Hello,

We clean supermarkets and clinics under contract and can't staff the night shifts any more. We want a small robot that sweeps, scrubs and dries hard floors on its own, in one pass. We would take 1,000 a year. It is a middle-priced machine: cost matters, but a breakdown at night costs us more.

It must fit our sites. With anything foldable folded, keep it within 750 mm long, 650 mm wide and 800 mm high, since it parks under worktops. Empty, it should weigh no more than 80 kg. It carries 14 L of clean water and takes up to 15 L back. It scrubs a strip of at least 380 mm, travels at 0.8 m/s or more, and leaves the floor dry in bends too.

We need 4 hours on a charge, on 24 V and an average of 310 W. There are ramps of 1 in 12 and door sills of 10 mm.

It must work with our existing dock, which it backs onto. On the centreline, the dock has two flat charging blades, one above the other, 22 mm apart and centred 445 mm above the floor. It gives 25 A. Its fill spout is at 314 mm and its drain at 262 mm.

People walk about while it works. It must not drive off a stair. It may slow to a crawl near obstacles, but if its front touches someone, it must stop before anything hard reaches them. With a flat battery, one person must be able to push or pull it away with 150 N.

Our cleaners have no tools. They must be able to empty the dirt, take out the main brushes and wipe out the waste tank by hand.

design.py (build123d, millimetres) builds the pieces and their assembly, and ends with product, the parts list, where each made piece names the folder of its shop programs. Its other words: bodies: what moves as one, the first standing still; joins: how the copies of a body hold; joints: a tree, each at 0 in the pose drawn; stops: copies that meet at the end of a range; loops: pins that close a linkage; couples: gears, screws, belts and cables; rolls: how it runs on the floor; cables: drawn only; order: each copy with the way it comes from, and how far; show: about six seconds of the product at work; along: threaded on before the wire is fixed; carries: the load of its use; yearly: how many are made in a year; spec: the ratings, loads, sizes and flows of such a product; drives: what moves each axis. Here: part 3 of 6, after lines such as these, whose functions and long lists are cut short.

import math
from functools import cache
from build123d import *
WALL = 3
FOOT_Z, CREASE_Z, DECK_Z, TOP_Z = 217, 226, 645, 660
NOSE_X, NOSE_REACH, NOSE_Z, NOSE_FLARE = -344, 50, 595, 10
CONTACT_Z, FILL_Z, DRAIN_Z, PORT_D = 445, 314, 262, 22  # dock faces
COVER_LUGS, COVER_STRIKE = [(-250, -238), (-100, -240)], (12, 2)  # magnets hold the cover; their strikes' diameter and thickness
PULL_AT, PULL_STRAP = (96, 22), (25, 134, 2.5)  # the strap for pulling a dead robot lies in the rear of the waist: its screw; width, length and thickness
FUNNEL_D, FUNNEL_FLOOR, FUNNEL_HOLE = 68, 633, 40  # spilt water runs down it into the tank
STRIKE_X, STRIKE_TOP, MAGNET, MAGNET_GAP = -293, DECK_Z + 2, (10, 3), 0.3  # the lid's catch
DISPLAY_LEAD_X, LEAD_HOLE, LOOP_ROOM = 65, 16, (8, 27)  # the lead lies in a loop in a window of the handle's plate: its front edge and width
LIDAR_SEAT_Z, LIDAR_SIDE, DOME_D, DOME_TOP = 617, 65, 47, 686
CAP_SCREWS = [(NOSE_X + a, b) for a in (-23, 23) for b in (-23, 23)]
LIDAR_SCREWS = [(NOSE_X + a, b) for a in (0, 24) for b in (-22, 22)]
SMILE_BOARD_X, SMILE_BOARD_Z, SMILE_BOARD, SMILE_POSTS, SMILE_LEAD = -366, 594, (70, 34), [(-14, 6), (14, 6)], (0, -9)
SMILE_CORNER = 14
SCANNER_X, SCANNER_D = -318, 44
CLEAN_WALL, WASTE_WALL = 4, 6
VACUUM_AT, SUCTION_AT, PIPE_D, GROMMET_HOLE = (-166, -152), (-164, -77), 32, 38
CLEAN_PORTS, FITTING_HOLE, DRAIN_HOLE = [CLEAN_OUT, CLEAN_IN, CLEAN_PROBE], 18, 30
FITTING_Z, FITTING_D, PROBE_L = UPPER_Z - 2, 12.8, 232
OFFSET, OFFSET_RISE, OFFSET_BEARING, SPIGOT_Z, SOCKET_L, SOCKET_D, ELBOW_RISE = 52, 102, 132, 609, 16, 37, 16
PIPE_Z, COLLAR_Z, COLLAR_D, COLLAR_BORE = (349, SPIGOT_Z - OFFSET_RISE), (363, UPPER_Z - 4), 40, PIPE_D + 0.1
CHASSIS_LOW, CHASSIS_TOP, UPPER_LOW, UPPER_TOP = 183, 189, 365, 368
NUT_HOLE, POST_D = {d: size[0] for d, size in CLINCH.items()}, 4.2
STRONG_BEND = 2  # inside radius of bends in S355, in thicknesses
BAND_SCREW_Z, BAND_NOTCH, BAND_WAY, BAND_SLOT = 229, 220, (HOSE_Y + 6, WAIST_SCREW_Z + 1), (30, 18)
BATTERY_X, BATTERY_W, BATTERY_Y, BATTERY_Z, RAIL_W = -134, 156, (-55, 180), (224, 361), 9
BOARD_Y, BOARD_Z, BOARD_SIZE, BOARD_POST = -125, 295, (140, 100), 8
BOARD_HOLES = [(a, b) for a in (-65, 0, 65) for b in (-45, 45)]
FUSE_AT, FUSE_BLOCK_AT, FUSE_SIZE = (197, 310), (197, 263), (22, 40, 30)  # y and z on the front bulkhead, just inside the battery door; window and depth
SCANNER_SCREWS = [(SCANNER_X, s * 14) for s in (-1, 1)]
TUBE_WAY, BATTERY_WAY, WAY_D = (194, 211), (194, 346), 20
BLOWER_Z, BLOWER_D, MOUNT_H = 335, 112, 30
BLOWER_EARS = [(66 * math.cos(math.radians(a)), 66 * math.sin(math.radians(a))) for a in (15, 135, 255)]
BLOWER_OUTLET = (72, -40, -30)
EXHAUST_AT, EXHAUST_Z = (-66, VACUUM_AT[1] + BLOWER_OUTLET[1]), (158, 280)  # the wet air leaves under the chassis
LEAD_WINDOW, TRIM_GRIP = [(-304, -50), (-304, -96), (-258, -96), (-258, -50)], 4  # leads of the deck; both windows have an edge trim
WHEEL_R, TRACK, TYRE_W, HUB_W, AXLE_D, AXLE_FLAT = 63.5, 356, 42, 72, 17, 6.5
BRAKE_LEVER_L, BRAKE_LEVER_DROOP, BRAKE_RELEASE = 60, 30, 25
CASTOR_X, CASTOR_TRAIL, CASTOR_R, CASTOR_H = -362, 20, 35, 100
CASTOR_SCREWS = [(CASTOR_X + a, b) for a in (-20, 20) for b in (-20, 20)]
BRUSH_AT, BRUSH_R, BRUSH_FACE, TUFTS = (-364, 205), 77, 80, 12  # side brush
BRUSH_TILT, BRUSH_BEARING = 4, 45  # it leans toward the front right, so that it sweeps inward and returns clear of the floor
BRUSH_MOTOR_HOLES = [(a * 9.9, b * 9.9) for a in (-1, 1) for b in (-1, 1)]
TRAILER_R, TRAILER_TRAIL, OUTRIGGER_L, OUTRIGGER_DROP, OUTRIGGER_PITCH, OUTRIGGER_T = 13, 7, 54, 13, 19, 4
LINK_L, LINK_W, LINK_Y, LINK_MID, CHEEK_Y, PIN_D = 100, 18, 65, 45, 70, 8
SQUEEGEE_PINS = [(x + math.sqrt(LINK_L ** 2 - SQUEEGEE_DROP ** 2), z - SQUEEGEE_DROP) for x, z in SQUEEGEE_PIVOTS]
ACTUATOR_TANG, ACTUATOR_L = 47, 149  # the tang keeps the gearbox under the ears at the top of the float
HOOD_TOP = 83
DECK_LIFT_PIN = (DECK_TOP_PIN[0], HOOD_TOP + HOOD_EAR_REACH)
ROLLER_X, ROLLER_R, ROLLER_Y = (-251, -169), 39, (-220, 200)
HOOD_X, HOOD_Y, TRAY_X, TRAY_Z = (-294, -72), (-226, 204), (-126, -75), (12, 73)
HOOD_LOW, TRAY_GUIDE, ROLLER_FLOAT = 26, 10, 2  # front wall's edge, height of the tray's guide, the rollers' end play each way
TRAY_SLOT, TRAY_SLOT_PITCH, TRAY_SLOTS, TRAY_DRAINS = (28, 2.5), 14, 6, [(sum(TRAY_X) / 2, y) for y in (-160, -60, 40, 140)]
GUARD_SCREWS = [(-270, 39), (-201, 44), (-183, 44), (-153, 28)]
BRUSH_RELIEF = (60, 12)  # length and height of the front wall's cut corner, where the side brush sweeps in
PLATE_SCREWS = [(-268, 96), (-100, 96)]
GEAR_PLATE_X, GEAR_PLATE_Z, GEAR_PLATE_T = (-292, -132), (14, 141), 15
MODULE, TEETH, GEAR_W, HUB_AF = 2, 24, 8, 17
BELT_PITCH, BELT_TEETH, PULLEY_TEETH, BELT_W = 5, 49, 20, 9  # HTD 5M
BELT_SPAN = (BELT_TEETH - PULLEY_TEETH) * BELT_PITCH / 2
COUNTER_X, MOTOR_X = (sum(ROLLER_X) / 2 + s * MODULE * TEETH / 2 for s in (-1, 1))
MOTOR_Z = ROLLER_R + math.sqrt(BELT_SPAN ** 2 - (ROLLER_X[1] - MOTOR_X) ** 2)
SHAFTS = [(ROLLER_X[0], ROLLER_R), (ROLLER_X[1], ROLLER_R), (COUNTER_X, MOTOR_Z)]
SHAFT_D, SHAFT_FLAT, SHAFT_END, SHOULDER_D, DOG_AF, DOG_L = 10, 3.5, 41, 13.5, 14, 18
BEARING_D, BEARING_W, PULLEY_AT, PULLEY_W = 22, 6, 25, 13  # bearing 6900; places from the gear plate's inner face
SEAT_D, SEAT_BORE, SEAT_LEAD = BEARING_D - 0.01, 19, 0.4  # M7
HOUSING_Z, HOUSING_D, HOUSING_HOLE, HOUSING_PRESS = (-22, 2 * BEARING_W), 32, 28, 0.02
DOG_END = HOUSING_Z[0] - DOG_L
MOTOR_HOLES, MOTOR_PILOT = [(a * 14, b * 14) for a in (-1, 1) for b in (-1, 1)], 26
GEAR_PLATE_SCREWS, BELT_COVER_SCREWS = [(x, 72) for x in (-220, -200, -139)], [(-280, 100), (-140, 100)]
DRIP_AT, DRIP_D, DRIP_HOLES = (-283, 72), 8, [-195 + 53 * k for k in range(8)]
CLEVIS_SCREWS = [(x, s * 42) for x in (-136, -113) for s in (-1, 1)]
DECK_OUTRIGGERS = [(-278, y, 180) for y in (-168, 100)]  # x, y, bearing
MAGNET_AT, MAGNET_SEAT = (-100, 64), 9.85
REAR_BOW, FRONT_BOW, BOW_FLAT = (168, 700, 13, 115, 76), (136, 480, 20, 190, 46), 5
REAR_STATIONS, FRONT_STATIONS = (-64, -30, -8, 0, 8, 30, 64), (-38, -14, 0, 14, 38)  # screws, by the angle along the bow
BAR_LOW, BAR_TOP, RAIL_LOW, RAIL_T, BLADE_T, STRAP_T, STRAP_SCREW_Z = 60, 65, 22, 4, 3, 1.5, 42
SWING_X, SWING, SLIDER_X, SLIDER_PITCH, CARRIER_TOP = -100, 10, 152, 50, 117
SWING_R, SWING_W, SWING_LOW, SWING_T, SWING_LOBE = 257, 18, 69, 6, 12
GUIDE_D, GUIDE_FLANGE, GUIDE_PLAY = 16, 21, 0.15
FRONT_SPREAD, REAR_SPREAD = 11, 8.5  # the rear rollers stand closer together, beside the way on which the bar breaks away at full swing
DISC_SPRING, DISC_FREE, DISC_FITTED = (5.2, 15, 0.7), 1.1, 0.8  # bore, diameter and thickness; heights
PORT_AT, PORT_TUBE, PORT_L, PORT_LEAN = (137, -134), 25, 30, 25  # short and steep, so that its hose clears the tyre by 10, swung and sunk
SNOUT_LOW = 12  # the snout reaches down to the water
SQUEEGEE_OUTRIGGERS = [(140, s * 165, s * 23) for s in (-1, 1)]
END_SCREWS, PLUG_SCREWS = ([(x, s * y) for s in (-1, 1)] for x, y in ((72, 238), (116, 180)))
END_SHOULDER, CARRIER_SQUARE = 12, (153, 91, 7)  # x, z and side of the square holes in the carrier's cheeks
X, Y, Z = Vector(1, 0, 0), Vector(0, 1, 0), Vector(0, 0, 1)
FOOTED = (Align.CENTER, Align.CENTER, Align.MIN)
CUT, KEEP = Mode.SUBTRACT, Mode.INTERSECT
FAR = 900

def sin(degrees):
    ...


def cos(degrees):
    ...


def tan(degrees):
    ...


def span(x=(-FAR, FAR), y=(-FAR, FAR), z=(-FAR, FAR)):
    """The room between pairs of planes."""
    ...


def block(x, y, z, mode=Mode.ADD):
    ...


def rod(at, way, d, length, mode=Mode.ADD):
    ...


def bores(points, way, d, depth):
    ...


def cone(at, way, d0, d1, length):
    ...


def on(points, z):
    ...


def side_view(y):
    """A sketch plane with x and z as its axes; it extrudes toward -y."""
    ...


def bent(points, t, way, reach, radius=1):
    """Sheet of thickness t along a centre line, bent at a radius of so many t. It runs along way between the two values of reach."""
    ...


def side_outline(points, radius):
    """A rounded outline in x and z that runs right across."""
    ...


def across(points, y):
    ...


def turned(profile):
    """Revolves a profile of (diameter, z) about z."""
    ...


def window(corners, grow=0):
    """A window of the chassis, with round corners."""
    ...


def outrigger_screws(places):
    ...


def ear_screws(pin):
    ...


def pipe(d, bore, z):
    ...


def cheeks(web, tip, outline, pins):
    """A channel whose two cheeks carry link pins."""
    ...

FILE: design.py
# ---------------------------------------------------------------- brush deck

def make_deck_hood():
    """Its rear wall turns into a channel in which the tray slides."""
    (front, rear), (left, right), top = HOOD_X, HOOD_Y, HOOD_TOP - 1
    ledge, lip = TRAY_Z[0] - 1, TRAY_X[0] - 1
    with BuildPart() as hood:
        add(bent([(front + 1, HOOD_LOW), (front + 1, top), (rear - 1, top), (rear - 1, ledge), (lip, ledge), (lip, TRAY_Z[0] + TRAY_GUIDE)], 2, Y, (left + 6, right - 6)))
        add(bent([(left + 1, top + 23), (left + 1, top), (right - 1, top), (right - 1, top - 26)], 2, X, (front + 17, rear - 10)))
        bores(on(CLEVIS_SCREWS + [(x, y) for y, x in ear_screws(DECK_LIFT_PIN[0])], HOOD_TOP), -Z, NUT_HOLE[4], 2)
        bores(on(outrigger_screws(DECK_OUTRIGGERS), HOOD_TOP), -Z, NUT_HOLE[5], 2)
        bores(across(GEAR_PLATE_SCREWS, right), -Y, NUT_HOLE[4], 2)
        bores(across(PLATE_SCREWS, left), Y, NUT_HOLE[4], 2)
        with BuildSketch(Plane.XY.offset(TRAY_Z[0])):
            with Locations(*TRAY_DRAINS):
                RectangleRounded(TRAY_SLOT[0] + 2, TRAY_SLOTS * TRAY_SLOT_PITCH, 4)
        extrude(amount=-2, mode=CUT)
        with BuildSketch(Plane.YZ.offset(front)):
            with Locations((right - 6, HOOD_LOW)):
                Polygon((-BRUSH_RELIEF[0], 0), (0, 0), (0, BRUSH_RELIEF[1]), align=None)
        extrude(amount=2, mode=CUT)
    return hood.part


def make_side_plate():
    (front, rear), top = HOOD_X, HOOD_TOP + 22
    with BuildPart() as plate:
        with BuildSketch(side_view(HOOD_Y[0])) as outline:
            Polygon((front, 12), (TRAY_X[0] - 2, 12), (TRAY_X[0] - 2, TRAY_Z[1] + 2), (rear, TRAY_Z[1] + 2), (rear, top), (front + 10, top), (front, top - 20), align=None)
            fillet(outline.vertices(), 5)
        extrude(amount=2, dir=-Y)
        for points, d in ((GUARD_SCREWS + PLATE_SCREWS, 4.5), (SHAFTS[:2], 5.5), ([DRIP_AT], DRIP_D + 0.4)):
            bores(across(points, HOOD_Y[0]), -Y, d, 2)
    return plate.part


def make_hair_guard():
    """Fills the gap between the rollers' ends and the side plate."""
    with BuildPart() as guard:
        with BuildSketch(side_view(HOOD_Y[0] + 3)):
            with Locations((sum(ROLLER_X) / 2, ROLLER_R + 2)):
                SlotCenterToCenter(ROLLER_X[1] - ROLLER_X[0], 52)
        extrude(amount=3)
        bores(across(SHAFTS[:2], HOOD_Y[0]), Y, 14, 3)
        bores(across(GUARD_SCREWS, HOOD_Y[0]), Y, 4, 3)
    return guard.part


IDLER, IDLER_TIP = (SHOULDER_D, 4, 20), (7, 5)  # collar, its length, whole length; diameter and length of the lead-in


def make_idler_pin():
    collar, neck, long = IDLER
    with BuildPart() as pin:
        turned([(5, 0), (collar, 0), (collar, neck), (SHAFT_D, neck), (SHAFT_D, long - IDLER_TIP[1]), (IDLER_TIP[0], long), (5, long)])
    return pin.part


def make_gear_plate():
    (x0, x1), (z0, z1), y = GEAR_PLATE_X, GEAR_PLATE_Z, HOOD_Y[1]
    with BuildPart() as plate:
        with BuildSketch(side_view(y + GEAR_PLATE_T)):
            with Locations(((x0 + x1) / 2, (z0 + z1) / 2)):
                RectangleRounded(x1 - x0, z1 - z0, 30)
        extrude(amount=GEAR_PLATE_T)
        add([cone(at, Y, HOUSING_HOLE + 2 * SEAT_LEAD, HOUSING_HOLE, SEAT_LEAD) for at in across(SHAFTS, y)], mode=CUT)
        motor = [(MOTOR_X + a, MOTOR_Z + b) for a, b in MOTOR_HOLES]
        for points, d in ((SHAFTS, HOUSING_HOLE), ([(MOTOR_X, MOTOR_Z)], MOTOR_PILOT + 0.1), (motor + GEAR_PLATE_SCREWS, 4.5), (BELT_COVER_SCREWS, 4), ([DRIP_AT], DRIP_D + 0.1)):
            bores(across(points, y), Y, d, GEAR_PLATE_T)
        add([cone(at, -Y, 9.2, 4.5, 2.35) for at in across(motor, y + GEAR_PLATE_T)], mode=CUT)
    return plate.part


def make_bearing_housing():
    """Pressed into the gear plate up to its shoulder, with a bearing in each end."""
    (z0, z1), d, lead = HOUSING_Z, HOUSING_HOLE + HOUSING_PRESS, SEAT_LEAD
    seat = [(SEAT_D + 2 * lead, 0), (SEAT_D, lead), (SEAT_D, BEARING_W), (SEAT_BORE, BEARING_W)]
    with BuildPart() as housing:
        turned([(HOUSING_D - 1, z0), (HOUSING_D, z0 + 0.5), (HOUSING_D, 0), (d, 0), (d, z1 - 0.5), (d - 1, z1), *[(v, z1 - z) for v, z in seat], *[(v, z0 + z) for v, z in seat[::-1]]])
    return housing.part


STUB_GROOVE = (8, PULLEY_AT + PULLEY_W + 0.1, 1.05)  # for an E-clip DIN 6799 size 8


def shaft_end():
    d, z, w = STUB_GROOVE
    return [(SHAFT_D, z), (d, z), (d, z + w), (SHAFT_D, z + w), (SHAFT_D, SHAFT_END - 0.5), (SHAFT_D - 1, SHAFT_END), (0, SHAFT_END)]


def make_drive_stub():
    """A hexagon drives the roller, a flat takes gear and pulley."""
    z = HOUSING_Z[0]
    with BuildPart() as stub:
        turned([(0, DOG_END), (DOG_AF - 2, DOG_END), (DOG_AF + 4, DOG_END + 3), (DOG_AF + 4, z - 1), (SHOULDER_D, z - 1), (SHOULDER_D, z), (SHAFT_D, z), *shaft_end()])
        with BuildSketch(Plane.XY.offset(DOG_END)):
            RegularPolygon(DOG_AF / 2, 6, major_radius=False)
        extrude(amount=SHAFT_END - DOG_END, mode=KEEP)
        block((-9, 9), (SHAFT_FLAT, 9), (2 * BEARING_W, SHAFT_END), CUT)
    return stub.part


def d_bore(d, flat, z0, z1):
    return Solid.make_cylinder(d / 2, z1 - z0, Plane((0, 0, z0))) - span(y=(flat, FAR))


GEAR_AT = GEAR_PLATE_T + 1
HUB_GROOVE = (15, GEAR_AT + 3, 2)  # diameter, place, width
HUB_BORE = (SHAFT_D + 0.05, SHAFT_FLAT + 0.03)


def hub_blank():
    (d, z, w), corners = HUB_GROOVE, HUB_AF + 4
    with BuildPart() as blank:
        turned([(0, 2 * BEARING_W), (SHOULDER_D, 2 * BEARING_W), (SHOULDER_D, GEAR_AT), (corners, GEAR_AT), (corners, z), (d, z), (d, z + w), (corners, z + w), (corners, PULLEY_AT), (0, PULLEY_AT)])
        with BuildSketch():
            RegularPolygon(HUB_AF / 2, 6, major_radius=False)
        extrude(amount=PULLEY_AT, mode=KEEP)
    return blank.part


def make_gear_hub():
    """Steel takes the shaft's flat."""
    with BuildPart() as hub:
        add(hub_blank())
        add(d_bore(*HUB_BORE, 0, PULLEY_AT), mode=CUT)
    return hub.part


def make_spur_gear():
    """Involute teeth, 20 degrees, with 0.2 of backlash."""
    pitch = MODULE * TEETH / 2
    base, root, tip = pitch * cos(20), pitch - 1.25 * MODULE, pitch + MODULE

    def flank(r, side, turn):
        slant = math.acos(min(base / r, 1))
        angle = turn + side * math.degrees((math.pi * MODULE / 2 - 0.1) / (2 * pitch) + tan(20) - math.radians(20) - math.tan(slant) + slant)
        return r * cos(angle), r * sin(angle)

    with BuildPart() as gear:
        with BuildSketch(Plane.XY.offset(GEAR_AT)):
            with BuildLine():
                for turn in (360 * k / TEETH for k in range(TEETH)):
                    ThreePointArc(*[flank(r, -1, turn) for r in (root, pitch, tip)])
                    Line(flank(tip, -1, turn), flank(tip, 1, turn))
                    ThreePointArc(*[flank(r, 1, turn) for r in (tip, pitch, root)])
                    Line(flank(root, 1, turn), flank(root, -1, turn + 360 / TEETH))
            make_face()
        extrude(amount=GEAR_W, dir=Z)
        add(cone((0, 0, GEAR_AT + 3), Z, 2 * root - 5, 2 * root - 4.6, GEAR_W), mode=CUT)
        add(cone((0, 0, GEAR_AT + 1), Z, HUB_AF + 7.4, HUB_AF + 7, GEAR_W - 1))
        add(hub_blank(), mode=CUT)
    return gear.part


def belt_case(inset):
    with BuildPart() as case:
        with BuildSketch(side_view(HOOD_Y[1] + GEAR_PLATE_T)):
            with Locations((sum(ROLLER_X) / 2, 78)):
                RectangleRounded(127 - 2 * inset, 123 - 2 * inset, 22 - inset)
        extrude(amount=29 - inset, dir=Y, taper=1)
        fillet(case.faces().sort_by(Axis.Y)[-1].edges(), 3 - inset)
    return case.part


def make_belt_cover():
    y = HOOD_Y[1] + GEAR_PLATE_T
    with BuildPart() as cover:
        add(belt_case(0))
        with BuildSketch(side_view(y + 2)):
            SlotCenterPoint((sum(ROLLER_X) / 2, BELT_COVER_SCREWS[0][1]), BELT_COVER_SCREWS[1], 13)
        extrude(amount=2)
        add(belt_case(2), mode=CUT)
        bores(across(BELT_COVER_SCREWS, y), Y, 4.5, 2)
    return cover.part


TRAY_Y, TRAY_LIP = (HOOD_Y[0] - 3, HOOD_Y[1] - 2.2), 50


def tray_body(inset):
    with BuildPart() as tub:
        with BuildSketch(Plane.XY.offset(TRAY_Z[1])):
            with Locations((sum(TRAY_X) / 2, sum(TRAY_Y) / 2)):
                RectangleRounded(TRAY_X[1] - TRAY_X[0] - 2 * inset, TRAY_Y[1] - TRAY_Y[0] - 2 * inset, 5 - inset)
        extrude(amount=TRAY_Z[1] - TRAY_Z[0] - inset, dir=-Z, taper=1)
        fillet(tub.faces().sort_by(Axis.Z)[0].edges(), 3.5 - inset)
    return tub.part


def tray_mouth():
    """The front wall is low, where the rear roller throws the debris in."""
    with BuildPart() as mouth:
        with BuildSketch(Plane.YZ.offset(TRAY_X[0] - 40)):
            Polygon((TRAY_Y[0] + 10, TRAY_LIP), (TRAY_Y[1] - 10, TRAY_LIP), (TRAY_Y[1] - 6, TRAY_Z[1] + 1), (TRAY_Y[0] + 6, TRAY_Z[1] + 1), align=None)
        extrude(amount=50)
    return mouth.part


def make_debris_tray(drilled=True):
    with BuildPart() as tray:
        add(tray_body(0))
        block((TRAY_X[0] + 10, TRAY_X[1] - 10), (TRAY_Y[0] - 7, TRAY_Y[0] + 1), (TRAY_Z[1] - 2.5, TRAY_Z[1]))  # finger ledge
        add([tray_body(2.5), tray_mouth()], mode=CUT)
        with BuildSketch(Plane.XY.offset(TRAY_Z[0])):
            with Locations(*TRAY_DRAINS):
                with GridLocations(0, TRAY_SLOT_PITCH, 1, TRAY_SLOTS):
                    SlotOverall(*TRAY_SLOT)
        extrude(amount=2.5, mode=CUT)
        if drilled:
            bores(across([MAGNET_AT], TRAY_Y[1]), -Y, MAGNET_SEAT, 4)
    return tray.part


DRIP_Y = (HOOD_Y[0] - 2, HOOD_Y[1] + GEAR_PLATE_T + 11)


def make_drip_bar():
    with BuildPart() as bar:
        rod((0, DRIP_Y[0], 0), Y, DRIP_D, DRIP_Y[1] - DRIP_Y[0])
        rod((0, DRIP_Y[0], 0), Y, DRIP_D - 2, DRIP_Y[1] - DRIP_Y[0], CUT)
        bores([(0, y, 0) for y in DRIP_HOLES], -Z, 1.2, DRIP_D)
    return bar.part


def make_outrigger():
    """Its screws lie on the y axis, its face on z = 0."""
    t, low = OUTRIGGER_T, OUTRIGGER_T / 2 - OUTRIGGER_DROP
    with BuildPart() as arm:
        add(bent([(-9, t / 2), (23, t / 2), (23 + OUTRIGGER_DROP, low), (OUTRIGGER_L + 13, low)], t, Y, (-17, 17), STRONG_BEND))
        ends = arm.edges().filter_by(Axis.Z).group_by(Axis.X)
        fillet(ends[0] + ends[-1], 6)
        bores([(0, s * OUTRIGGER_PITCH / 2, 0) for s in (-1, 1)], Z, 5.5, t)
        bores([(OUTRIGGER_L, 0, -OUTRIGGER_DROP)], Z, 8, t)
    return arm.part


# ---------------------------------------------------------------- squeegee

def bow_point(bow, angle, out, z=0, run=0):
    """The point out behind a bow where it has turned by angle, and run further along its tangent."""
    x, r1, a1, r2, _ = bow
    a, side = abs(angle), math.copysign(1, angle)
    if a <= a1:
        cx, cy, r = x - r1, 0, r1
    else:
        cx, cy, r = x - r1 + (r1 - r2) * cos(a1) - BOW_FLAT * sin(a1), (r1 - r2) * sin(a1) + BOW_FLAT * cos(a1), r2
    return Vector(cx + (r + out) * cos(a) - run * sin(a), side * (cy + (r + out) * sin(a) + run * cos(a)), z)


def bow_edges(bow, out, z, tail):
    a1, a2 = bow[2], bow[4]
    edges = [Edge.make_three_point_arc(*[bow_point(bow, a, out, z) for a in (-a1, 0, a1)])]
    for s in (-1, 1):
        bend, end = bow_point(bow, s * a1, out, z, BOW_FLAT), bow_point(bow, s * a2, out, z)
        edges += [Edge.make_line(bow_point(bow, s * a1, out, z), bend), Edge.make_three_point_arc(bend, bow_point(bow, s * (a1 + a2) / 2, out, z), end),
                  Edge.make_line(end, bow_point(bow, s * a2, out, z, tail))]
    return edges


def crescent(front, rear, z):
    """The face between two bows, each given as (bow, out, tail)."""
    ends = [Edge.make_line(*[bow_point(bow, s * bow[4], out, z, tail) for bow, out, tail in (front, rear)]) for s in (-1, 1)]
    return Face(Wire([edge for bow, out, tail in (front, rear) for edge in bow_edges(bow, out, z, tail)] + ends))


def bow_normal(angle):
    return Vector(cos(angle), sin(angle), 0)


def bow_strip(bow, out, t, z, tail, hole):
    with BuildPart() as strip:
        extrude(crescent((bow, out, tail), (bow, out + t, tail), z[0]), amount=z[1] - z[0], dir=Z)
        for a in REAR_STATIONS if bow == REAR_BOW else FRONT_STATIONS:
            rod(bow_point(bow, a, out - 1, STRAP_SCREW_Z), bow_normal(a), hole, t + 2, CUT)
    return strip.part


def make_rear_rail():
    return bow_strip(REAR_BOW, -RAIL_T, RAIL_T, (RAIL_LOW, BAR_LOW), 8, 4)


def make_rear_blade():
    return bow_strip(REAR_BOW, 0, BLADE_T, (0, BAR_LOW - 1), 40, 5)


def make_rear_strap():
    return bow_strip(REAR_BOW, BLADE_T, STRAP_T, (RAIL_LOW, BAR_LOW - 2), 8, 4.5)


def make_front_rail():
    return bow_strip(FRONT_BOW, 0, RAIL_T, (RAIL_LOW, BAR_LOW), 1.5, 4)


def make_front_blade():
    with BuildPart() as blade:
        add(bow_strip(FRONT_BOW, -BLADE_T, BLADE_T, (0, BAR_LOW - 1), 12, 5))
        notches = [Plane(bow_point(FRONT_BOW, s * a, 0), x_dir=bow_normal(s * a), z_dir=Z) for s in (-1, 1) for a in (3, 9, 15, 26, 38)]
        with Locations(*notches):  # let water and air in
            Box(12, 6, 10, mode=CUT)
    return blade.part


def make_front_strap():
    return bow_strip(FRONT_BOW, -BLADE_T - STRAP_T, STRAP_T, (RAIL_LOW, BAR_LOW - 2), 3, 4.5)


def on_swing(radius, angle):
    return SWING_X + radius * cos(angle), radius * sin(angle)


SLIDER_SCREWS = [(SLIDER_X, s * SLIDER_PITCH / 2) for s in (-1, 1)]
GUIDE_OFFSET = (SWING_W + GUIDE_D + GUIDE_PLAY) / 2
GUIDES = [on_swing(SWING_R + e * GUIDE_OFFSET, s * spread) for e, spread in ((-1, FRONT_SPREAD), (1, REAR_SPREAD)) for s in (-1, 1)]
SWING_END = FRONT_SPREAD + SWING + math.degrees(math.sqrt((SWING_LOBE + GUIDE_D / 2) ** 2 - GUIDE_OFFSET ** 2) / (SWING_R - GUIDE_OFFSET / 2))
SWING_SCREWS = [on_swing(SWING_R, s * SWING_END) for s in (-1, 1)]


def make_squeegee_plate():
    with BuildPart() as plate:
        extrude(crescent((FRONT_BOW, -7, 16), (REAR_BOW, 12, 10), BAR_LOW), amount=BAR_TOP - BAR_LOW, dir=Z)
        fillet(plate.edges().filter_by(Axis.Z).sort_by(Axis.X)[:4], 5)
        for points, d in ((outrigger_screws(SQUEEGEE_OUTRIGGERS) + END_SCREWS + SWING_SCREWS, 5), (PLUG_SCREWS, 3), ([PORT_AT], PORT_TUBE - 3.5)):
            bores(on(points, BAR_LOW), Z, d, BAR_TOP - BAR_LOW)
    return plate.part


def make_suction_port():
    """Along z from the middle of its mitre."""
    with BuildPart() as port:
        rod((0, 0, -20), Z, PORT_TUBE, PORT_L + 20)
        rod((0, 0, -20), Z, PORT_TUBE - 3, PORT_L + 20, CUT)
        split(bisect_by=Plane((0, 0, 0), z_dir=(sin(PORT_LEAN), 0, cos(PORT_LEAN))))
    return port.part


def make_suction_snout():
    return pipe(PORT_TUBE, PORT_TUBE - 3, (SNOUT_LOW, BAR_LOW))


def make_swing_rail():
    """An arc about a point ahead of the axle."""
    with BuildPart() as rail:
        with BuildSketch(Plane.XY.offset(SWING_LOW)):
            SlotArc(Edge.make_circle(SWING_R, Plane((SWING_X, 0)), -SWING_END, SWING_END), SWING_W)
            with Locations(*SWING_SCREWS):
                Circle(SWING_LOBE)
                SlotCenterPoint((SWING_LOBE, 0), (0, 0), 5.5, mode=CUT)
        extrude(amount=SWING_T)
    return rail.part


SLIDER_SIZE, SLIDER_THREADS = (50, 120, 35), (13, 15)
SLIDER_LOW = CARRIER_TOP - 3 - SLIDER_SIZE[2]


def make_swing_block():
    """Hangs under the carrier and holds the four rollers' studs."""
    with BuildPart() as slider:
        Box(*SLIDER_SIZE, align=FOOTED)
        bores([(x - SLIDER_X, y, 0) for x, y in GUIDES], Z, 6, SLIDER_THREADS[0])
        bores([(0, y, SLIDER_SIZE[2]) for _, y in SLIDER_SCREWS], -Z, 6, SLIDER_THREADS[1])
    return slider.part


def make_squeegee_carrier():
    """Behind the link pins its cheeks are cut up, so that the swing rail passes under them."""
    x = SQUEEGEE_PINS[0][0]
    front, heel_x, rear = x - 11, x + 11, SLIDER_X + SLIDER_SIZE[0] / 2
    with BuildPart() as carrier:
        add(cheeks(CARRIER_TOP - 1.5, 60, [(front, BAR_TOP + 2), (heel_x, BAR_TOP + 2), (heel_x, SLIDER_LOW + 1), (rear, SLIDER_LOW + 1), (rear, 130), (front, 130)], SQUEEGEE_PINS))
        bores(on(SLIDER_SCREWS, CARRIER_TOP), -Z, 6.6, 3)
        with BuildSketch(Plane.XZ):
            with Locations(CARRIER_SQUARE[:2]):
                Rectangle(CARRIER_SQUARE[2], CARRIER_SQUARE[2])
        extrude(amount=2 * CHEEK_Y, both=True, mode=CUT)
    return carrier.part


# ---------------------------------------------------------------- boards

def bare_board(size, holes):
    with BuildPart() as board:
        with BuildSketch():
            Rectangle(*size)
            with Locations(*holes):
                Circle(3.2 / 2, mode=CUT)
        extrude(amount=1.6)
    return board.part


def make_control_board():
    return bare_board(BOARD_SIZE, BOARD_HOLES)


def make_smile_board():
    with BuildPart() as board:
        add(bare_board(SMILE_BOARD, SMILE_POSTS))
        chamfer(board.edges().filter_by(Axis.Z).group_by(Axis.Y)[0], SMILE_CORNER)
    return board.part


# ---------------------------------------------------------------- bought: running gear

def make_hub_stator():
    """5-inch hub motor about z, with its spring-applied brake inside; the shaft points to -z, its flat to +y."""
    with BuildPart() as stator:
        turned([(9.6, -86), (AXLE_D - 2, -86), (AXLE_D, -85), (AXLE_D, -14), (88, -14), (88, 14), (AXLE_D, 14), (AXLE_D, 30), (0, 30), (0, -70), (9.6, -70)])
        block((-9, 9), (AXLE_FLAT, 9), (-86, -HUB_W / 2 - 4), CUT)
    return stator.part


def make_brake_lever():
    """Turned by hand, it holds the hub's brake off, so that a dead robot can be pushed. It points along +x."""
    with BuildPart() as lever:
        with BuildSketch(Plane.XY.offset(-1.5)):
            Circle(14)
            SlotCenterPoint((BRAKE_LEVER_L / 2, 0), (BRAKE_LEVER_L - 6, 0), 12)
            Circle(AXLE_D / 2 + 0.05, mode=CUT)
        extrude(amount=3)
    return lever.part


def make_guide_stud():
    """Its shoulder lies on z = 0, its thread above."""
    low = SWING_LOW - 2 - SLIDER_LOW
    with BuildPart() as stud:
        turned([(0, low), (8, low), (8, -1.6), (11, -1.6), (11, 0), (6, 0), (6, 9.5), (5, 10), (0, 10)])
        with BuildSketch(Plane.XY.offset(low)):
            RegularPolygon(2, 6, major_radius=False)
        extrude(amount=4, mode=CUT)
    return stud.part


def make_guide_roller():
    z0, z1 = SWING_LOW - GUIDE_PLAY - SLIDER_LOW, SWING_LOW + SWING_T - SLIDER_LOW + GUIDE_PLAY
    with BuildPart() as roller:
        turned([(8.1, z0 - 2), (GUIDE_FLANGE, z0 - 2), (GUIDE_FLANGE, z0), (GUIDE_D, z0), (GUIDE_D, z1), (GUIDE_FLANGE, z1), (GUIDE_FLANGE, z1 + 2), (8.1, z1 + 2)])
    return roller.part


def make_disc_spring():
    """At its free height; the screw's head presses it down to the fitted one."""
    bore, d, t = DISC_SPRING
    with BuildPart() as disc:
        turned([(d, 0), (d, t), (bore, DISC_FREE), (bore, DISC_FREE - t)])
    return disc.part


def make_hub_rotor():
    w = HUB_W / 2
    with BuildPart() as rotor:
        turned([(AXLE_D + 0.1, -w), (70, -w), (82, -w + 10), (106, -w + 11), (106, w - 11), (82, w - 10), (70, w), (0, w), (0, 30.5),
                (AXLE_D + 0.1, 30.5), (AXLE_D + 0.1, 14.5), (89, 14.5), (89, -14.5), (AXLE_D + 0.1, -14.5)])
        for k in range(6):  # cover screws
            rod((47 * cos(60 * k), 47 * sin(60 * k), w - 11), Z, 7, 2.5)
            rod((47 * cos(60 * k), 47 * sin(60 * k), w - 9.8), Z, 3, 2, CUT)
    return rotor.part


def tyre(bore, d, z0, z1, edge):
    with BuildPart() as tread:
        turned([(bore, z0), (d, z0), (d, z1), (bore, z1)])
        fillet([e for e in tread.edges().filter_by(GeomType.CIRCLE) if e.radius > d / 2 - 0.1], edge)
    return tread.part


def make_tyre():
    return tyre(106, 2 * WHEEL_R, -TYRE_W / 2, TYRE_W / 2, 4)


def make_castor_plate():
    with BuildPart() as plate:
        with BuildSketch(Plane.XY.offset(CASTOR_H - 3)):
            RectangleRounded(54, 54, 6)
        extrude(amount=3)
        turned([(0, 80.2), (20, 80.2), (20, 83), (12, 83), (12, 90.1), (42, 90.1), (42, 97), (0, 97)])
        bores([(x - CASTOR_X, y, CASTOR_H) for x, y in CASTOR_SCREWS], -Z, 5.5, 3)
    return plate.part


def swivel_fork(half, t, top, radius, trail, axle, pin):
    """A pressed fork that trails toward +x, with its axle."""
    with BuildPart() as fork:
        add(bent([(-half, axle / 2), (-half, top - t / 2), (half, top - t / 2), (half, axle / 2)], t, X, (-radius, radius + trail)))
        add(side_outline([(-radius, top + 9), (-radius, top - 4 * t), (trail - pin, axle - 1.2 * pin), (trail + 1.3 * pin, axle - 1.2 * pin), (radius, top - 2 * t), (radius, top + 9)], pin / 2), mode=KEEP)
        rod((trail, -half, axle), Y, pin, 2 * half)
        for s in (-1, 1):
            rod((trail, s * half, axle), Y * s, 1.6 * pin, 1.5 * t)
    return fork.part


def make_castor_fork():
    with BuildPart() as fork:
        add(swivel_fork(26, 3, 86.1, 22, CASTOR_TRAIL, CASTOR_R, 8))
        rod((0, 0, 85), Z, 42, 5)
        rod((0, 0, 80), Z, 12.1, 11, CUT)
    return fork.part


def make_castor_wheels():
    with BuildPart() as wheels:
        add([tyre(16, 2 * CASTOR_R, z, z + 22, 9) for z in (-23, 1)])
        turned([(8.1, -24.2), (16, -24.2), (16, 24.2), (8.1, 24.2)])
    return wheels.part


STEM = (40, 76)


def make_trailer_stem():
    with BuildPart() as stem:
        turned([(0, 28), (9, 28), (9, 30.4), (6, 30.4), (6, 34.1), (19, 34.1), (19, STEM[0] - 2), (8, STEM[0]), (8, STEM[1] - 0.7), (6.6, STEM[1]), (0, STEM[1])])
    return stem.part


def make_trailer_fork():
    with BuildPart() as fork:
        add(swivel_fork(8, 1.5, 32, 11, TRAILER_TRAIL, TRAILER_R, 4))
        rod((0, 0, 31.5), Z, 19, 2.5)
        rod((0, 0, 28), Z, 6.1, 7, CUT)
    return fork.part


def make_trailer_wheel():
    return tyre(4.1, 2 * TRAILER_R, -7, 7, 3)


def make_star_knob():
    with BuildPart() as knob:
        with BuildSketch(Plane.XY.offset(6)) as star:
            Circle(20.5)
            with PolarLocations(26.5, 6):
                Circle(11, mode=CUT)
            fillet(star.vertices(), 2.5)
        extrude(amount=17)
        add(cone((0, 0, 0), Z, 76, 26, 24), mode=KEEP)
        rod((0, 0, 0), Z, 22, 6)
        bores([(0, 0, 0)], Z, 8, 24)
        bores([(0, 0, 19)], Z, 14, 5)
    return knob.part


def make_actuator_case():
    """Hangs from its pin on the y axis."""
    under = -ACTUATOR_TANG - 24
    with BuildPart() as case:
        rod((0, -6, 0), Y, 18, 12)
        block((-9, 9), (-6, 6), (-ACTUATOR_TANG, 0))
        with BuildSketch(Plane.XY.offset(-ACTUATOR_TANG)):
            with Locations((0, -14)):
                SlotCenterToCenter(28, 27, rotation=90)
        extrude(amount=-24)
        rod((0, 0, under), -Z, 20, ACTUATOR_L + under)
        rod((0, -28, under), -Z, 25, 48)
        bores([(0, 0, -ACTUATOR_L)], Z, 12.1, 98)
        bores([(0, -7, 0)], Y, PIN_D + 0.1, 14)
    return case.part


def make_actuator_rod():
    with BuildPart() as ram:
        rod((0, -6, 0), Y, 16, 12)
        block((-5, 5), (-6, 6), (0, 11))
        rod((0, 0, 11), Z, 12, 105)
        bores([(0, -7, 0)], Y, PIN_D + 0.1, 14)
    return ram.part


def make_link_bush():
    with BuildPart() as bush:
        turned([(PIN_D + 0.06, 1), (15, 1), (15, 0), (10, 0), (10, -3), (PIN_D + 0.06, -3)])
    return bush.part


# ---------------------------------------------------------------- bought: brushes and their drives

def make_roller():
    """About z from its idler end; rows of tufts, staggered along the core."""
    long, lands = ROLLER_Y[1] - ROLLER_Y[0], 6
    with BuildPart() as roller:
        rod((0, 0, 0), Z, 42, long)
        tufts = []
        for k in range(lands):
            with BuildSketch(Plane.XY.offset(k * long / lands + 1), mode=Mode.PRIVATE) as rows:
                with PolarLocations(0, 10, start_angle=18 * (k % 2)):
                    Polygon((20, -1.8), (ROLLER_R - 0.12, -3), (ROLLER_R - 0.12, 3), (20, 1.8), align=None)
            tufts += extrude(Plane.XY.offset(k * long / lands + 1) * rows.sketch_local, amount=long / lands - 2, mode=Mode.PRIVATE).solids()
        add(tufts)
        bores([(0, 0, 0)], Z, BEARING_D - 0.15, BEARING_W)
        bores([(0, 0, 0)], Z, 17, IDLER[2])
        reach = ROLLER_Y[1] - HOOD_Y[1] + ROLLER_FLOAT
        bores([(0, 0, long)], -Z, HOUSING_D + 2, reach - HOUSING_Z[0])
        with BuildSketch(Plane.XY.offset(long)):
            RegularPolygon(DOG_AF / 2 + 0.08, 6, major_radius=False)
        extrude(amount=DOG_END - reach, mode=CUT)
    return roller.part


def gear_motor(d, gearbox, long, pilot, shaft, holes, thread):
    """Its face lies on z = 0, its body below."""
    with BuildPart() as motor:
        turned([(0, -long), (d - 4, -long), (d - 1, -long + 1.5), (d - 1, -gearbox), (d, -gearbox), (d, 0), (pilot, 0), (pilot, 2), (shaft + 0.1, 2), (shaft + 0.1, -15), (0, -15)])
        bores(on(holes, 0), -Z, thread, 8)
    return motor.part


def make_roller_motor():
    return gear_motor(52, 45, 118, MOTOR_PILOT, 12, MOTOR_HOLES, 4)


def make_roller_motor_shaft():
    with BuildPart() as shaft:
        turned([(0, -14.9), (12, -14.9), (12, 2 * BEARING_W), (SHAFT_D, 2 * BEARING_W), *shaft_end()])
        block((-9, 9), (SHAFT_FLAT, 9), (2 * BEARING_W, SHAFT_END), CUT)
    return shaft.part


def make_brush_motor():
    return gear_motor(36, 39.5, 96.5, 18, 8, BRUSH_MOTOR_HOLES, 3)


def make_brush_motor_shaft():
    with BuildPart() as shaft:
        turned([(0, -14.9), (8, -14.9), (8, 20), (4, 20), (4, 10), (0, 10)])
        block((-5, 5), (3, 5), (5, 20), CUT)
    return shaft.part


def make_side_brush():
    """About z, from the motor's face; leaning, its outermost tuft just touches the floor."""
    top, shaft, floor = -6, -20, (BRUSH_R * sin(BRUSH_TILT) - BRUSH_FACE) / cos(BRUSH_TILT)
    with BuildPart() as brush:
        turned([(0, top), (60, top), (62, top - 9), (58, top - 19), (0, top - 19)])
        for k in range(TUFTS):
            way = Vector(cos(360 * k / TUFTS), sin(360 * k / TUFTS), 0)
            root, tip = way * 19 + Z * (top - 15), way * (BRUSH_R - 2.2) + Z * (floor + 2.3)
            rod(root, tip - root, 6, (tip - root).length)
        add(d_bore(8.05, 3.03, shaft, top), mode=CUT)
        bores([(0, 0, top - 20)], Z, 4.5, 10)
    return brush.part


PULLEY_R = PULLEY_TEETH * BELT_PITCH / math.tau - 0.57


def make_pulley():
    z0, z1 = PULLEY_AT, PULLEY_AT + PULLEY_W
    with BuildPart() as pulley:
        turned([(0, z0), (35, z0), (35, z0 + 1.3), (2 * PULLEY_R, z0 + 1.3), (2 * PULLEY_R, z1 - 1.3), (35, z1 - 1.3), (35, z1), (0, z1)])
        bores([((PULLEY_R - 0.6) * cos(a), (PULLEY_R - 0.6) * sin(a), z0 + 1.3) for a in range(9, 360, 360 // PULLEY_TEETH)], Z, 3.2, PULLEY_W - 2.6)
        add(d_bore(SHAFT_D + 0.03, SHAFT_FLAT + 0.02, z0, z1), mode=CUT)
    return pulley.part


def make_belt():
    """From the origin along +x; teeth are drawn on the straight runs only"""
    with BuildPart() as belt:
        with BuildSketch():
            with Locations((BELT_SPAN / 2, 0)):
                SlotCenterToCenter(BELT_SPAN, 2 * PULLEY_R + 3.5)
                SlotCenterToCenter(BELT_SPAN, 2 * PULLEY_R, mode=CUT)
                with GridLocations(BELT_PITCH, 2 * PULLEY_R - 0.8, 10, 2):
                    Circle(1.5)
        extrude(amount=BELT_W / 2, both=True)
    return belt.part

# ---------------------------------------------------------------- bought: water and air

def make_blower():
    """Tangential bypass blower, inlet up, outlet toward +x; its ears' tops lie on z = 0."""
    d = BLOWER_D
    with BuildPart() as blower:
        turned([(0, -122), (58, -122), (66, -116), (66, -70), (78, -66), (78, -52), (d - 8, -48), (d, -42), (d, -7), (d - 8, -3), (PIPE_D, -3), (PIPE_D, 11),
                (PIPE_D - 4, 11), (PIPE_D - 4, -20), (0, -20)])
        with BuildSketch():
            for at in BLOWER_EARS:
                with Locations(at):
                    SlotCenterToCenter(0.1, 17)
                    with Locations((-at[0] * 0.15, -at[1] * 0.15)):
                        Circle(9)
        extrude(amount=-6)
        rod(BLOWER_OUTLET, -X, 30, BLOWER_OUTLET[0])
        bores([BLOWER_OUTLET], -X, 26, 30)
        bores(on(BLOWER_EARS, 0), -Z, 4.5, 6)
        bores([(x, y, -6) for x, y in BLOWER_EARS], -Z, 9, 45)
        bores([(22 * cos(a), 22 * sin(a), -122) for a in range(0, 360, 40)], Z, 6, 4)  # cooling air
    return blower.part


def make_exhaust_elbow():
    """About its corner: it takes the blower's outlet from -x and the pipe, through a flared mouth, from below."""
    reach, drop, bend = EXHAUST_AT[0] - VACUUM_AT[0] - BLOWER_OUTLET[0] + 12, BLOWER_Z + BLOWER_OUTLET[2] - EXHAUST_Z[1] + 14, 22
    with BuildPart() as elbow:
        with BuildLine():
            FilletPolyline((-reach, 0, 0), (0, 0, 0), (0, 0, -drop), radius=bend)
        with BuildSketch(Plane.YZ.offset(-reach)):
            Circle(PIPE_D / 2 + 3)
            Circle(14.4, mode=CUT)
        sweep()
        bores([(0, 0, -drop)], Z, CUFF_BORE, 14)
        add(cone((0, 0, -drop), Z, CUFF_MOUTH, CUFF_BORE, 4), mode=CUT)
    return elbow.part


def make_blower_cuff():
    """Its flared mouth finds the standpipe as the tank comes down."""
    with BuildPart() as cuff:
        turned([(CUFF_BORE, -1), (PIPE_D + 7, -1), (PIPE_D + 7, 27), (CUFF_MOUTH, 27), (CUFF_BORE, 22)])
    return cuff.part


def edge_trim(corners):
    """A rubber channel round a window of the chassis."""
    with BuildPart() as strip:
        extrude(window(corners, TRIM_GRIP).moved(Pos(0, 0, CHASSIS_LOW - 1.5)), amount=CHASSIS_TOP - CHASSIS_LOW + 3, dir=Z)
        extrude(window(corners, -2).moved(Pos(0, 0, CHASSIS_LOW - 2)), amount=10, dir=Z, mode=CUT)
        extrude((window(corners, TRIM_GRIP + 1) - window(corners)).moved(Pos(0, 0, CHASSIS_LOW)), amount=CHASSIS_TOP - CHASSIS_LOW, dir=Z, mode=CUT)
    return strip.part


def make_display_grommet():
    """Split, so that it goes round a lead with its plug on."""
    with BuildPart() as grommet:
        turned([(4.5, 1.5), (LEAD_HOLE + 3, 1.5), (LEAD_HOLE + 4, 0), (LEAD_HOLE, 0), (LEAD_HOLE, -WALL), (LEAD_HOLE + 2, -WALL), (LEAD_HOLE - 1, -WALL - 2), (13, -WALL - 2), (12, 0), (4.5, 0.5)])
        block((0, LEAD_HOLE), (-0.1, 0.1), (-FAR, FAR), CUT)
    return grommet.part


def make_blower_mount():
    with BuildPart() as mount:
        turned([(0, 8), (4, 8), (4, 0), (15, 0), (15, MOUNT_H), (4, MOUNT_H), (4, MOUNT_H - 8), (0, MOUNT_H - 8)])
    return mount.part


def tank_seal(bore, hole, flange, thick):
    """A top-hat grommet: its flange lies under the tank, its lip inside."""
    with BuildPart() as grommet:
        turned([(bore, -thick), (flange, -thick), (flange, 0), (hole + 0.6, 0), (hole + 0.6, WASTE_WALL + 0.3), (hole + 2, WASTE_WALL + 0.6), (hole - 2, 9), (bore, 9)])
    return grommet.part


def make_cable_grommet():
    half = [(WAY_D, 1), (WAY_D + 3, 1), (WAY_D + 3, 2), (WAY_D + 1, 3), (WAY_D - 2, 3), (WAY_D - 4, 2)]
    with BuildPart() as grommet:
        turned([(d, -z) for d, z in half[::-1]] + half)
    return grommet.part


def make_band_grommet():
    with BuildPart() as grommet:
        for z, high, flange in ((0, 1, 0), (1, 1.5, 2.5)):
            with BuildSketch(Plane.XY.offset(z)):
                SlotOverall(*[size + flange for size in BAND_SLOT])
                SlotOverall(*[size - 3 for size in BAND_SLOT], mode=CUT)
            extrude(amount=high)
        mirror(about=Plane.XY)
    return grommet.part


def make_offset_bend():
    """Its socket, under z = 0, is cemented on a standpipe; its spigot stands OFFSET toward +x."""
    with BuildPart() as bend:
        with BuildLine():
            FilletPolyline((0, 0, 0), (0, 0, 16), (OFFSET, 0, 16 + OFFSET), (OFFSET, 0, OFFSET_RISE), radius=PIPE_D)
        with BuildSketch():
            Circle(PIPE_D / 2)
            Circle(PIPE_D / 2 - 2, mode=CUT)
        sweep()
        turned([(COLLAR_BORE, -SOCKET_L), (SOCKET_D, -SOCKET_L), (SOCKET_D, 2), (PIPE_D - 2, 2), (PIPE_D - 2, 0), (COLLAR_BORE, 0)])
    return bend.part


def make_float_valve():
    """Pushed on the vacuum pipe; the ball in its cage rises to the seat and shuts the air off when the tank is full."""
    seat, top = 11, 26
    with BuildPart() as valve:
        with BuildSketch(Plane.XY.offset(seat)):
            SlotCenterPoint((19, 0), (0, 0), SOCKET_D)
        extrude(amount=top - seat)
        rod((0, 0, seat), -Z, SOCKET_D, seat + SOCKET_L)
        rod((38, 0, seat), -Z, 36, 46)
        bores([(0, 0, 0)], -Z, PIPE_D - 0.2, SOCKET_L)
        bores([(0, 0, 0)], Z, PIPE_D - 4, top - 2)
        bores([(38, 0, seat)], -Z, 32, 44)
        bores([(38, 0, seat)], Z, 24, top - seat - 2)
        block((0, 38), (-12, 12), (seat + 2, top - 2), CUT)
        for low, high in ((-28, -24), (-16, -12), (-1, seat - 1)):
            block((20, 60), (-12, 12), (low, high), CUT)
    return valve.part


ELBOW_REACH = 22


def make_inlet_elbow():
    """Pushed on the suction pipe; it turns the jet along +y, away from the float valve."""
    with BuildPart() as elbow:
        for d, mode in ((PIPE_D, Mode.ADD), (PIPE_D - 4, CUT)):
            add(Solid.make_sphere(d / 2, Plane((0, 0, ELBOW_RISE))), mode=mode)
            rod((0, 0, 0), Z, d, ELBOW_RISE, mode)
            rod((0, 0, ELBOW_RISE), Y, d, ELBOW_REACH + 12, mode)
        turned([(PIPE_D - 0.2, -SOCKET_L), (SOCKET_D, -SOCKET_L), (SOCKET_D, 2), (PIPE_D - 2, 2), (PIPE_D - 2, 0), (PIPE_D - 0.2, 0)])
    return elbow.part


def make_debris_basket():
    """Open at the top, and pushed on the elbow along y; it catches hair and grit, and lifts out by its bar. Its mesh is drawn as slots"""
    (x0, x1), long, low, top = (-54, 20), 90, -65, 18
    with BuildPart() as basket:
        block((x0, x1), (0, long), (low, top))
        fillet(basket.edges().filter_by(Axis.Z), 2)
        block((x0 + 1.5, x1 - 1.5), (1.5, long - 1.5), (low + 1.5, top), CUT)
        block((x0, x1), (long / 2 - 3, long / 2 + 3), (top - 3, top))
        rod((0, 0, 0), Y, PIPE_D + 3, 12)
        bores([(0, 0, 0)], Y, PIPE_D - 0.2, 12)
        add([span(y=(16, long - 8), z=(z, z + 2)) for z in range(low + 4, top - 6, 5)], mode=CUT)
    return basket.part


TANK_STEM = [(FITTING_D, 0), (FITTING_D, 11.2), (FITTING_D + 1, 11.4), (11, 14)]  # its barb lies above the seal


def make_tank_fitting():
    with BuildPart() as fitting:
        turned([(4.5, -24), (6, -24), (7, -19), (6.2, -19), (6.2, -8), (20, -8), (20, 0), *TANK_STEM, (4.5, 14)])
    return fitting.part


TWIN_BARBS = [(x, 0, -34) for x in (-8, 8)]


def make_waste_outlet():
    """Spin-welded into the floor and flush with it inside. One barb for the drain hose, one for the dock's valve."""
    with BuildPart() as outlet:
        turned([(0, -20), (DRAIN_HOLE, -20), (DRAIN_HOLE, -3), (DRAIN_HOLE + 8, -3), (DRAIN_HOLE + 8, 0), (DRAIN_HOLE, 0), (DRAIN_HOLE, WASTE_WALL), (27, WASTE_WALL), (27, -17), (0, -17)])
        for at in TWIN_BARBS:
            rod(at, Z, 12.5, 14)
        bores(TWIN_BARBS, Z, 10, 18)
    return outlet.part


def make_level_probe():
    with BuildPart() as probe:
        turned([(0, -18), (16, -18), (20, -8), (20, 0), *TANK_STEM, (11, PROBE_L), (0, PROBE_L)])
    return probe.part


def make_filler_cap():
    """Lies in the funnel; a narrow bead holds it, and a bar gives the grip."""
    with BuildPart() as cap:
        turned([(0, 0), (FUNNEL_HOLE - 3.5, 0), (FUNNEL_HOLE - 3.5, -6), (FUNNEL_HOLE - 1.5, -6), (FUNNEL_HOLE + 0.7, -WALL - 0.9), (FUNNEL_HOLE - 0.3, -WALL + 0.3), (FUNNEL_HOLE - 0.3, 0),
                (FUNNEL_HOLE + 10, 0), (FUNNEL_HOLE + 10, 2), (0, 2)])
        with BuildSketch(Plane.XY.offset(2)):
            SlotOverall(FUNNEL_HOLE, 6)
        extrude(amount=13, taper=-3)
    return cap.part


def flanged_box(size, holes, hole=4.5, foot=3):
    """A cased unit on a foot plate that lies on z = 0."""
    with BuildPart() as unit:
        with BuildSketch():
            RectangleRounded(*size[:2], 4)
        extrude(amount=size[2])
        chamfer(unit.faces().sort_by(Axis.Z)[-1].edges(), 1.5)
        with BuildSketch():
            RectangleRounded(*[max(size[k], 2 * max(abs(at[k]) for at in holes) + 2.2 * hole) for k in (0, 1)], 4)
            with Locations(*holes):
                Circle(hole / 2, mode=CUT)
        extrude(amount=foot)
    return unit.part


PUMP_BARBS = [(x, 46, 30) for x in (-9, 9)]


def make_water_pump():
    with BuildPart() as pump:
        add(flanged_box((40, 68, 14), [(0, -42), (0, 42)]))
        rod((0, -34, 28), Y, 32, 44)
        block((-20, 20), (8, 34), (10, 48))
        for at in PUMP_BARBS:
            rod(at, -Y, 7, 12)
    return pump.part


def water_valve(d):
    with BuildPart() as valve:
        add(flanged_box((34, 26, 26), [(-24, 0), (24, 0)]))
        rod((0, 0, 26), Z, 26, 26)
        rod((0, -24, 15), Y, d, 48)
        rod((0, -24, 15), Y, d - 3, 48, CUT)
    return valve.part


def dock_port(tube):
    """Its tube is pushed in from -x."""
    with BuildPart() as port:
        turned([(14, 5), (30, 5), (32, 0), (PORT_D, 0), (PORT_D, -12), (20, -12), (20, -30), (0, -30), (0, -27), (10, -27), (10, -4)])
        bores([(0, 0, -21)], -X, tube, 11)
    return port.part


CUFF_BORE, CUFF_MOUTH = PIPE_D - 1.6, PIPE_D + 4  # stretched by 5% on its pipe, with a flared lead-in


def make_hose_cuff():
    """Grips the standpipe above z = 0; the hose is screwed in below."""
    with BuildPart() as cuff:
        turned([(CUFF_BORE, -14), (37, -14), (PIPE_D + 7, 0), (PIPE_D + 7, 12), (CUFF_MOUTH, 12), (CUFF_BORE, 9)])
    return cuff.part


def magnet_catch():
    """Pushed in from behind, so that its flange takes the pull."""
    d, high = MAGNET
    with BuildPart() as catch:
        turned([(0, -1.5), (d + 3, -1.5), (d + 3, 0), (d, 0), (d, high), (0, high)])
    return catch.part


def make_cover_strike():
    """Its tapered stem is pushed up into a boss of the skirt."""
    d, t = COVER_STRIKE
    with BuildPart() as strike:
        turned([(0, 0), (d, 0), (d, t), (4, t), (3.85, t + 9), (3, t + 10), (0, t + 10)])
    return strike.part


def make_drip_elbow():
    """Pushes onto the drip bar along z; its tube leaves toward +y."""
    with BuildPart() as elbow:
        rod((0, 0, 0), Z, 13, 20)
        rod((0, 0, 13.5), Y, 12, 20)
        bores([(0, 0, 0)], Z, DRIP_D - 0.15, 10)
        bores([(0, 0, 0)], Z, 6, 17)
        bores([(0, 0, 13.5)], Y, 5, 20)
    return elbow.part


def make_drip_plug():
    with BuildPart() as plug:
        turned([(0, -8), (DRIP_D - 2.6, -8), (DRIP_D - 1.95, -7), (DRIP_D - 1.95, 0), (DRIP_D, 0), (DRIP_D, 2), (0, 2)])
    return plug.part


def make_hose_clip():
    """Sticks on z = 0; the hose runs along y."""
    with BuildPart() as clip:
        block((-9, 9), (-7, 7), (0, 3))
        rod((0, -7, 11), Y, 19, 14)
        rod((0, -7, 11), Y, 14.2, 14, CUT)
        block((-5, 5), (-7, 7), (11, 30), CUT)
    return clip.part


def make_drain_plug():
    """The drain hose's end: a cap with a pull ring, drawn as one with its holder"""
    with BuildPart() as plug:
        block((-11, 11), (-4, 34), (0, 4))
        rod((0, -6, 13), Y, 24, 44)
        with BuildSketch(Plane.YZ):
            with Locations((16, 17)):
                Circle(21)
                Circle(16, mode=CUT)
                Rectangle(50, 50, align=(Align.CENTER, Align.MAX), mode=CUT)
        extrude(amount=3.5, both=True)
        rod((0, -6, 11), Y, 13.8, 16, CUT)
    return plug.part


def make_pull_strap():
    """A sewn loop, drawn flat. Its screw is at the origin, and it lies toward -y."""
    wide, long, t = PULL_STRAP
    with BuildPart() as strap:
        with BuildSketch():
            with Locations((0, (wide - long) / 2)):
                SlotOverall(long, wide, rotation=90)
            Circle(5.5 / 2, mode=CUT)
        extrude(amount=t)
    return strap.part


# ---------------------------------------------------------------- bought: supply, sensors and controls

PLUG_AT = (-85, BATTERY_WAY[1])  # far from the grommet, so that the plug hangs out of the door on its leads while the pack is drawn


def make_battery():
    (y0, y1), (z0, z1) = BATTERY_Y, BATTERY_Z
    with BuildPart() as pack:
        block((BATTERY_X - BATTERY_W / 2, BATTERY_X + BATTERY_W / 2), (y0 + 0.2, y1), (z0, z1))
        fillet(pack.edges().filter_by(Axis.Y), 5)
        block((BATTERY_X - 55, BATTERY_X + 55), (y1, y1 + 32), (272, 288))  # grip
        block((BATTERY_X - 45, BATTERY_X + 45), (y1, y1 + 23), (272, 288), CUT)
        block((PLUG_AT[0] - 12, PLUG_AT[0] + 12), (y1 - 14, y1), (PLUG_AT[1] - 8, PLUG_AT[1] + 8), CUT)  # socket
    return pack.part


def make_battery_plug():
    with BuildPart() as plug:
        block((-12.05, 12.05), (-14, 0), (-8.05, 8.05))
        block((-16, 16), (0, 24), (-11, 11))
    return plug.part


COMPUTER_SIZE, DRIVER_SIZE = (110, 76, 42), (110, 56, 32)
COMPUTER_SOCKETS = dict(zip(["battery", "display", "lidar", "upper camera", "lower camera", "driver", "scanner", "speaker", "board"],
                            [(a, 26) for a in range(-42, 43, 21)] + [(a, -26) for a in range(-21, 43, 21)]))
DRIVER_SOCKETS = dict(zip(["power", "computer", "right wheel", "left wheel", "brakes"], [(a, 18) for a in range(-42, 43, 21)]))
QUICK_STOP_SOCKET = (DRIVER_SIZE[0] / 2 - 4, 0, DRIVER_SIZE[2] / 2)  # its floor, in the driver's end that faces the contactor


def finned_box(size, sockets):
    with BuildPart() as unit:
        add(flanged_box(size, [(a, b) for a in (-61, 61) for b in (-20, 20)]))
        add([span((x - 2, x + 2), (-18, 10), (size[2] - 6, FAR)) for x in range(-48, 49, 8)], mode=CUT)
        add([span((a - 7, a + 7), (b - 4.5, b + 4.5), (size[2] - 4, FAR)) for a, b in sockets.values()], mode=CUT)
    return unit.part


def make_wheel_driver():
    x, y, z = QUICK_STOP_SOCKET
    with BuildPart() as driver:
        add(finned_box(DRIVER_SIZE, DRIVER_SOCKETS))
        block((x, FAR), (y - 7, y + 7), (z - 4.5, z + 4.5), CUT)
    return driver.part


def fuse_holder():
    """Snaps into a window of sheet 2 whose far face is z = 0. Its terminals point to +z; its fuses sit under the hinged cover on the near side."""
    wide, high, deep = FUSE_SIZE
    with BuildPart() as holder:
        block((-wide / 2 - 2, wide / 2 + 2), (-high / 2 - 2, high / 2 + 2), (-13, -2))
        chamfer(holder.faces().sort_by(Axis.Z)[0].edges(), 2)
        block((-wide / 2, wide / 2), (-high / 2, high / 2), (-2, deep))
        add([span((s * (wide / 2 - 2.5), s * (wide / 2 - 1.2)), z=(-2, 18)) for s in (-1, 1)], mode=CUT)
        add([span((s * (wide / 2 - 2.5), s * wide), z=(-2, 0.05)) for s in (-1, 1)], mode=CUT)
        with BuildSketch(side_view(6)):
            for s in (-1, 1):
                Polygon(*[(s * x, z) for x, z in ((wide / 2 - 0.5, 0.05), (wide / 2 + 0.8, 0.05), (wide / 2 - 0.5, 6))[::s]], align=None)
        extrude(amount=12, dir=-Y)
    return holder.part


def make_lidar():
    """Domed 3D lidar; all but the dome is sunk in the nose."""
    high = TOP_Z - 3 - LIDAR_SEAT_Z
    with BuildPart() as lidar:
        with BuildSketch():
            RectangleRounded(LIDAR_SIDE, LIDAR_SIDE, 12)
        extrude(amount=high)
        with BuildSketch(Plane.XZ.shift_origin((0, 0, high))) as dome:
            Rectangle(DOME_D / 2, DOME_TOP - TOP_Z + 3, align=Align.MIN)
            fillet(dome.vertices().sort_by_distance((DOME_D, DOME_D))[0], 21)
        revolve(axis=Axis.Z)
        bores([(x - NOSE_X, y, high) for x, y in CAP_SCREWS], -Z, 3, 6)
        bores([(x - NOSE_X, y, 0) for x, y in LIDAR_SCREWS], Z, 3, 6)
    return lidar.part


def make_scanner():
    with BuildPart() as scanner:
        turned([(0, 0), (SCANNER_D, 0), (SCANNER_D, 9), (SCANNER_D - 4, 10), (SCANNER_D - 7, 23), (SCANNER_D - 11, 25), (0, 25)])
        bores([(0, y, 0) for _, y in SCANNER_SCREWS], Z, 3, 6)
    return scanner.part
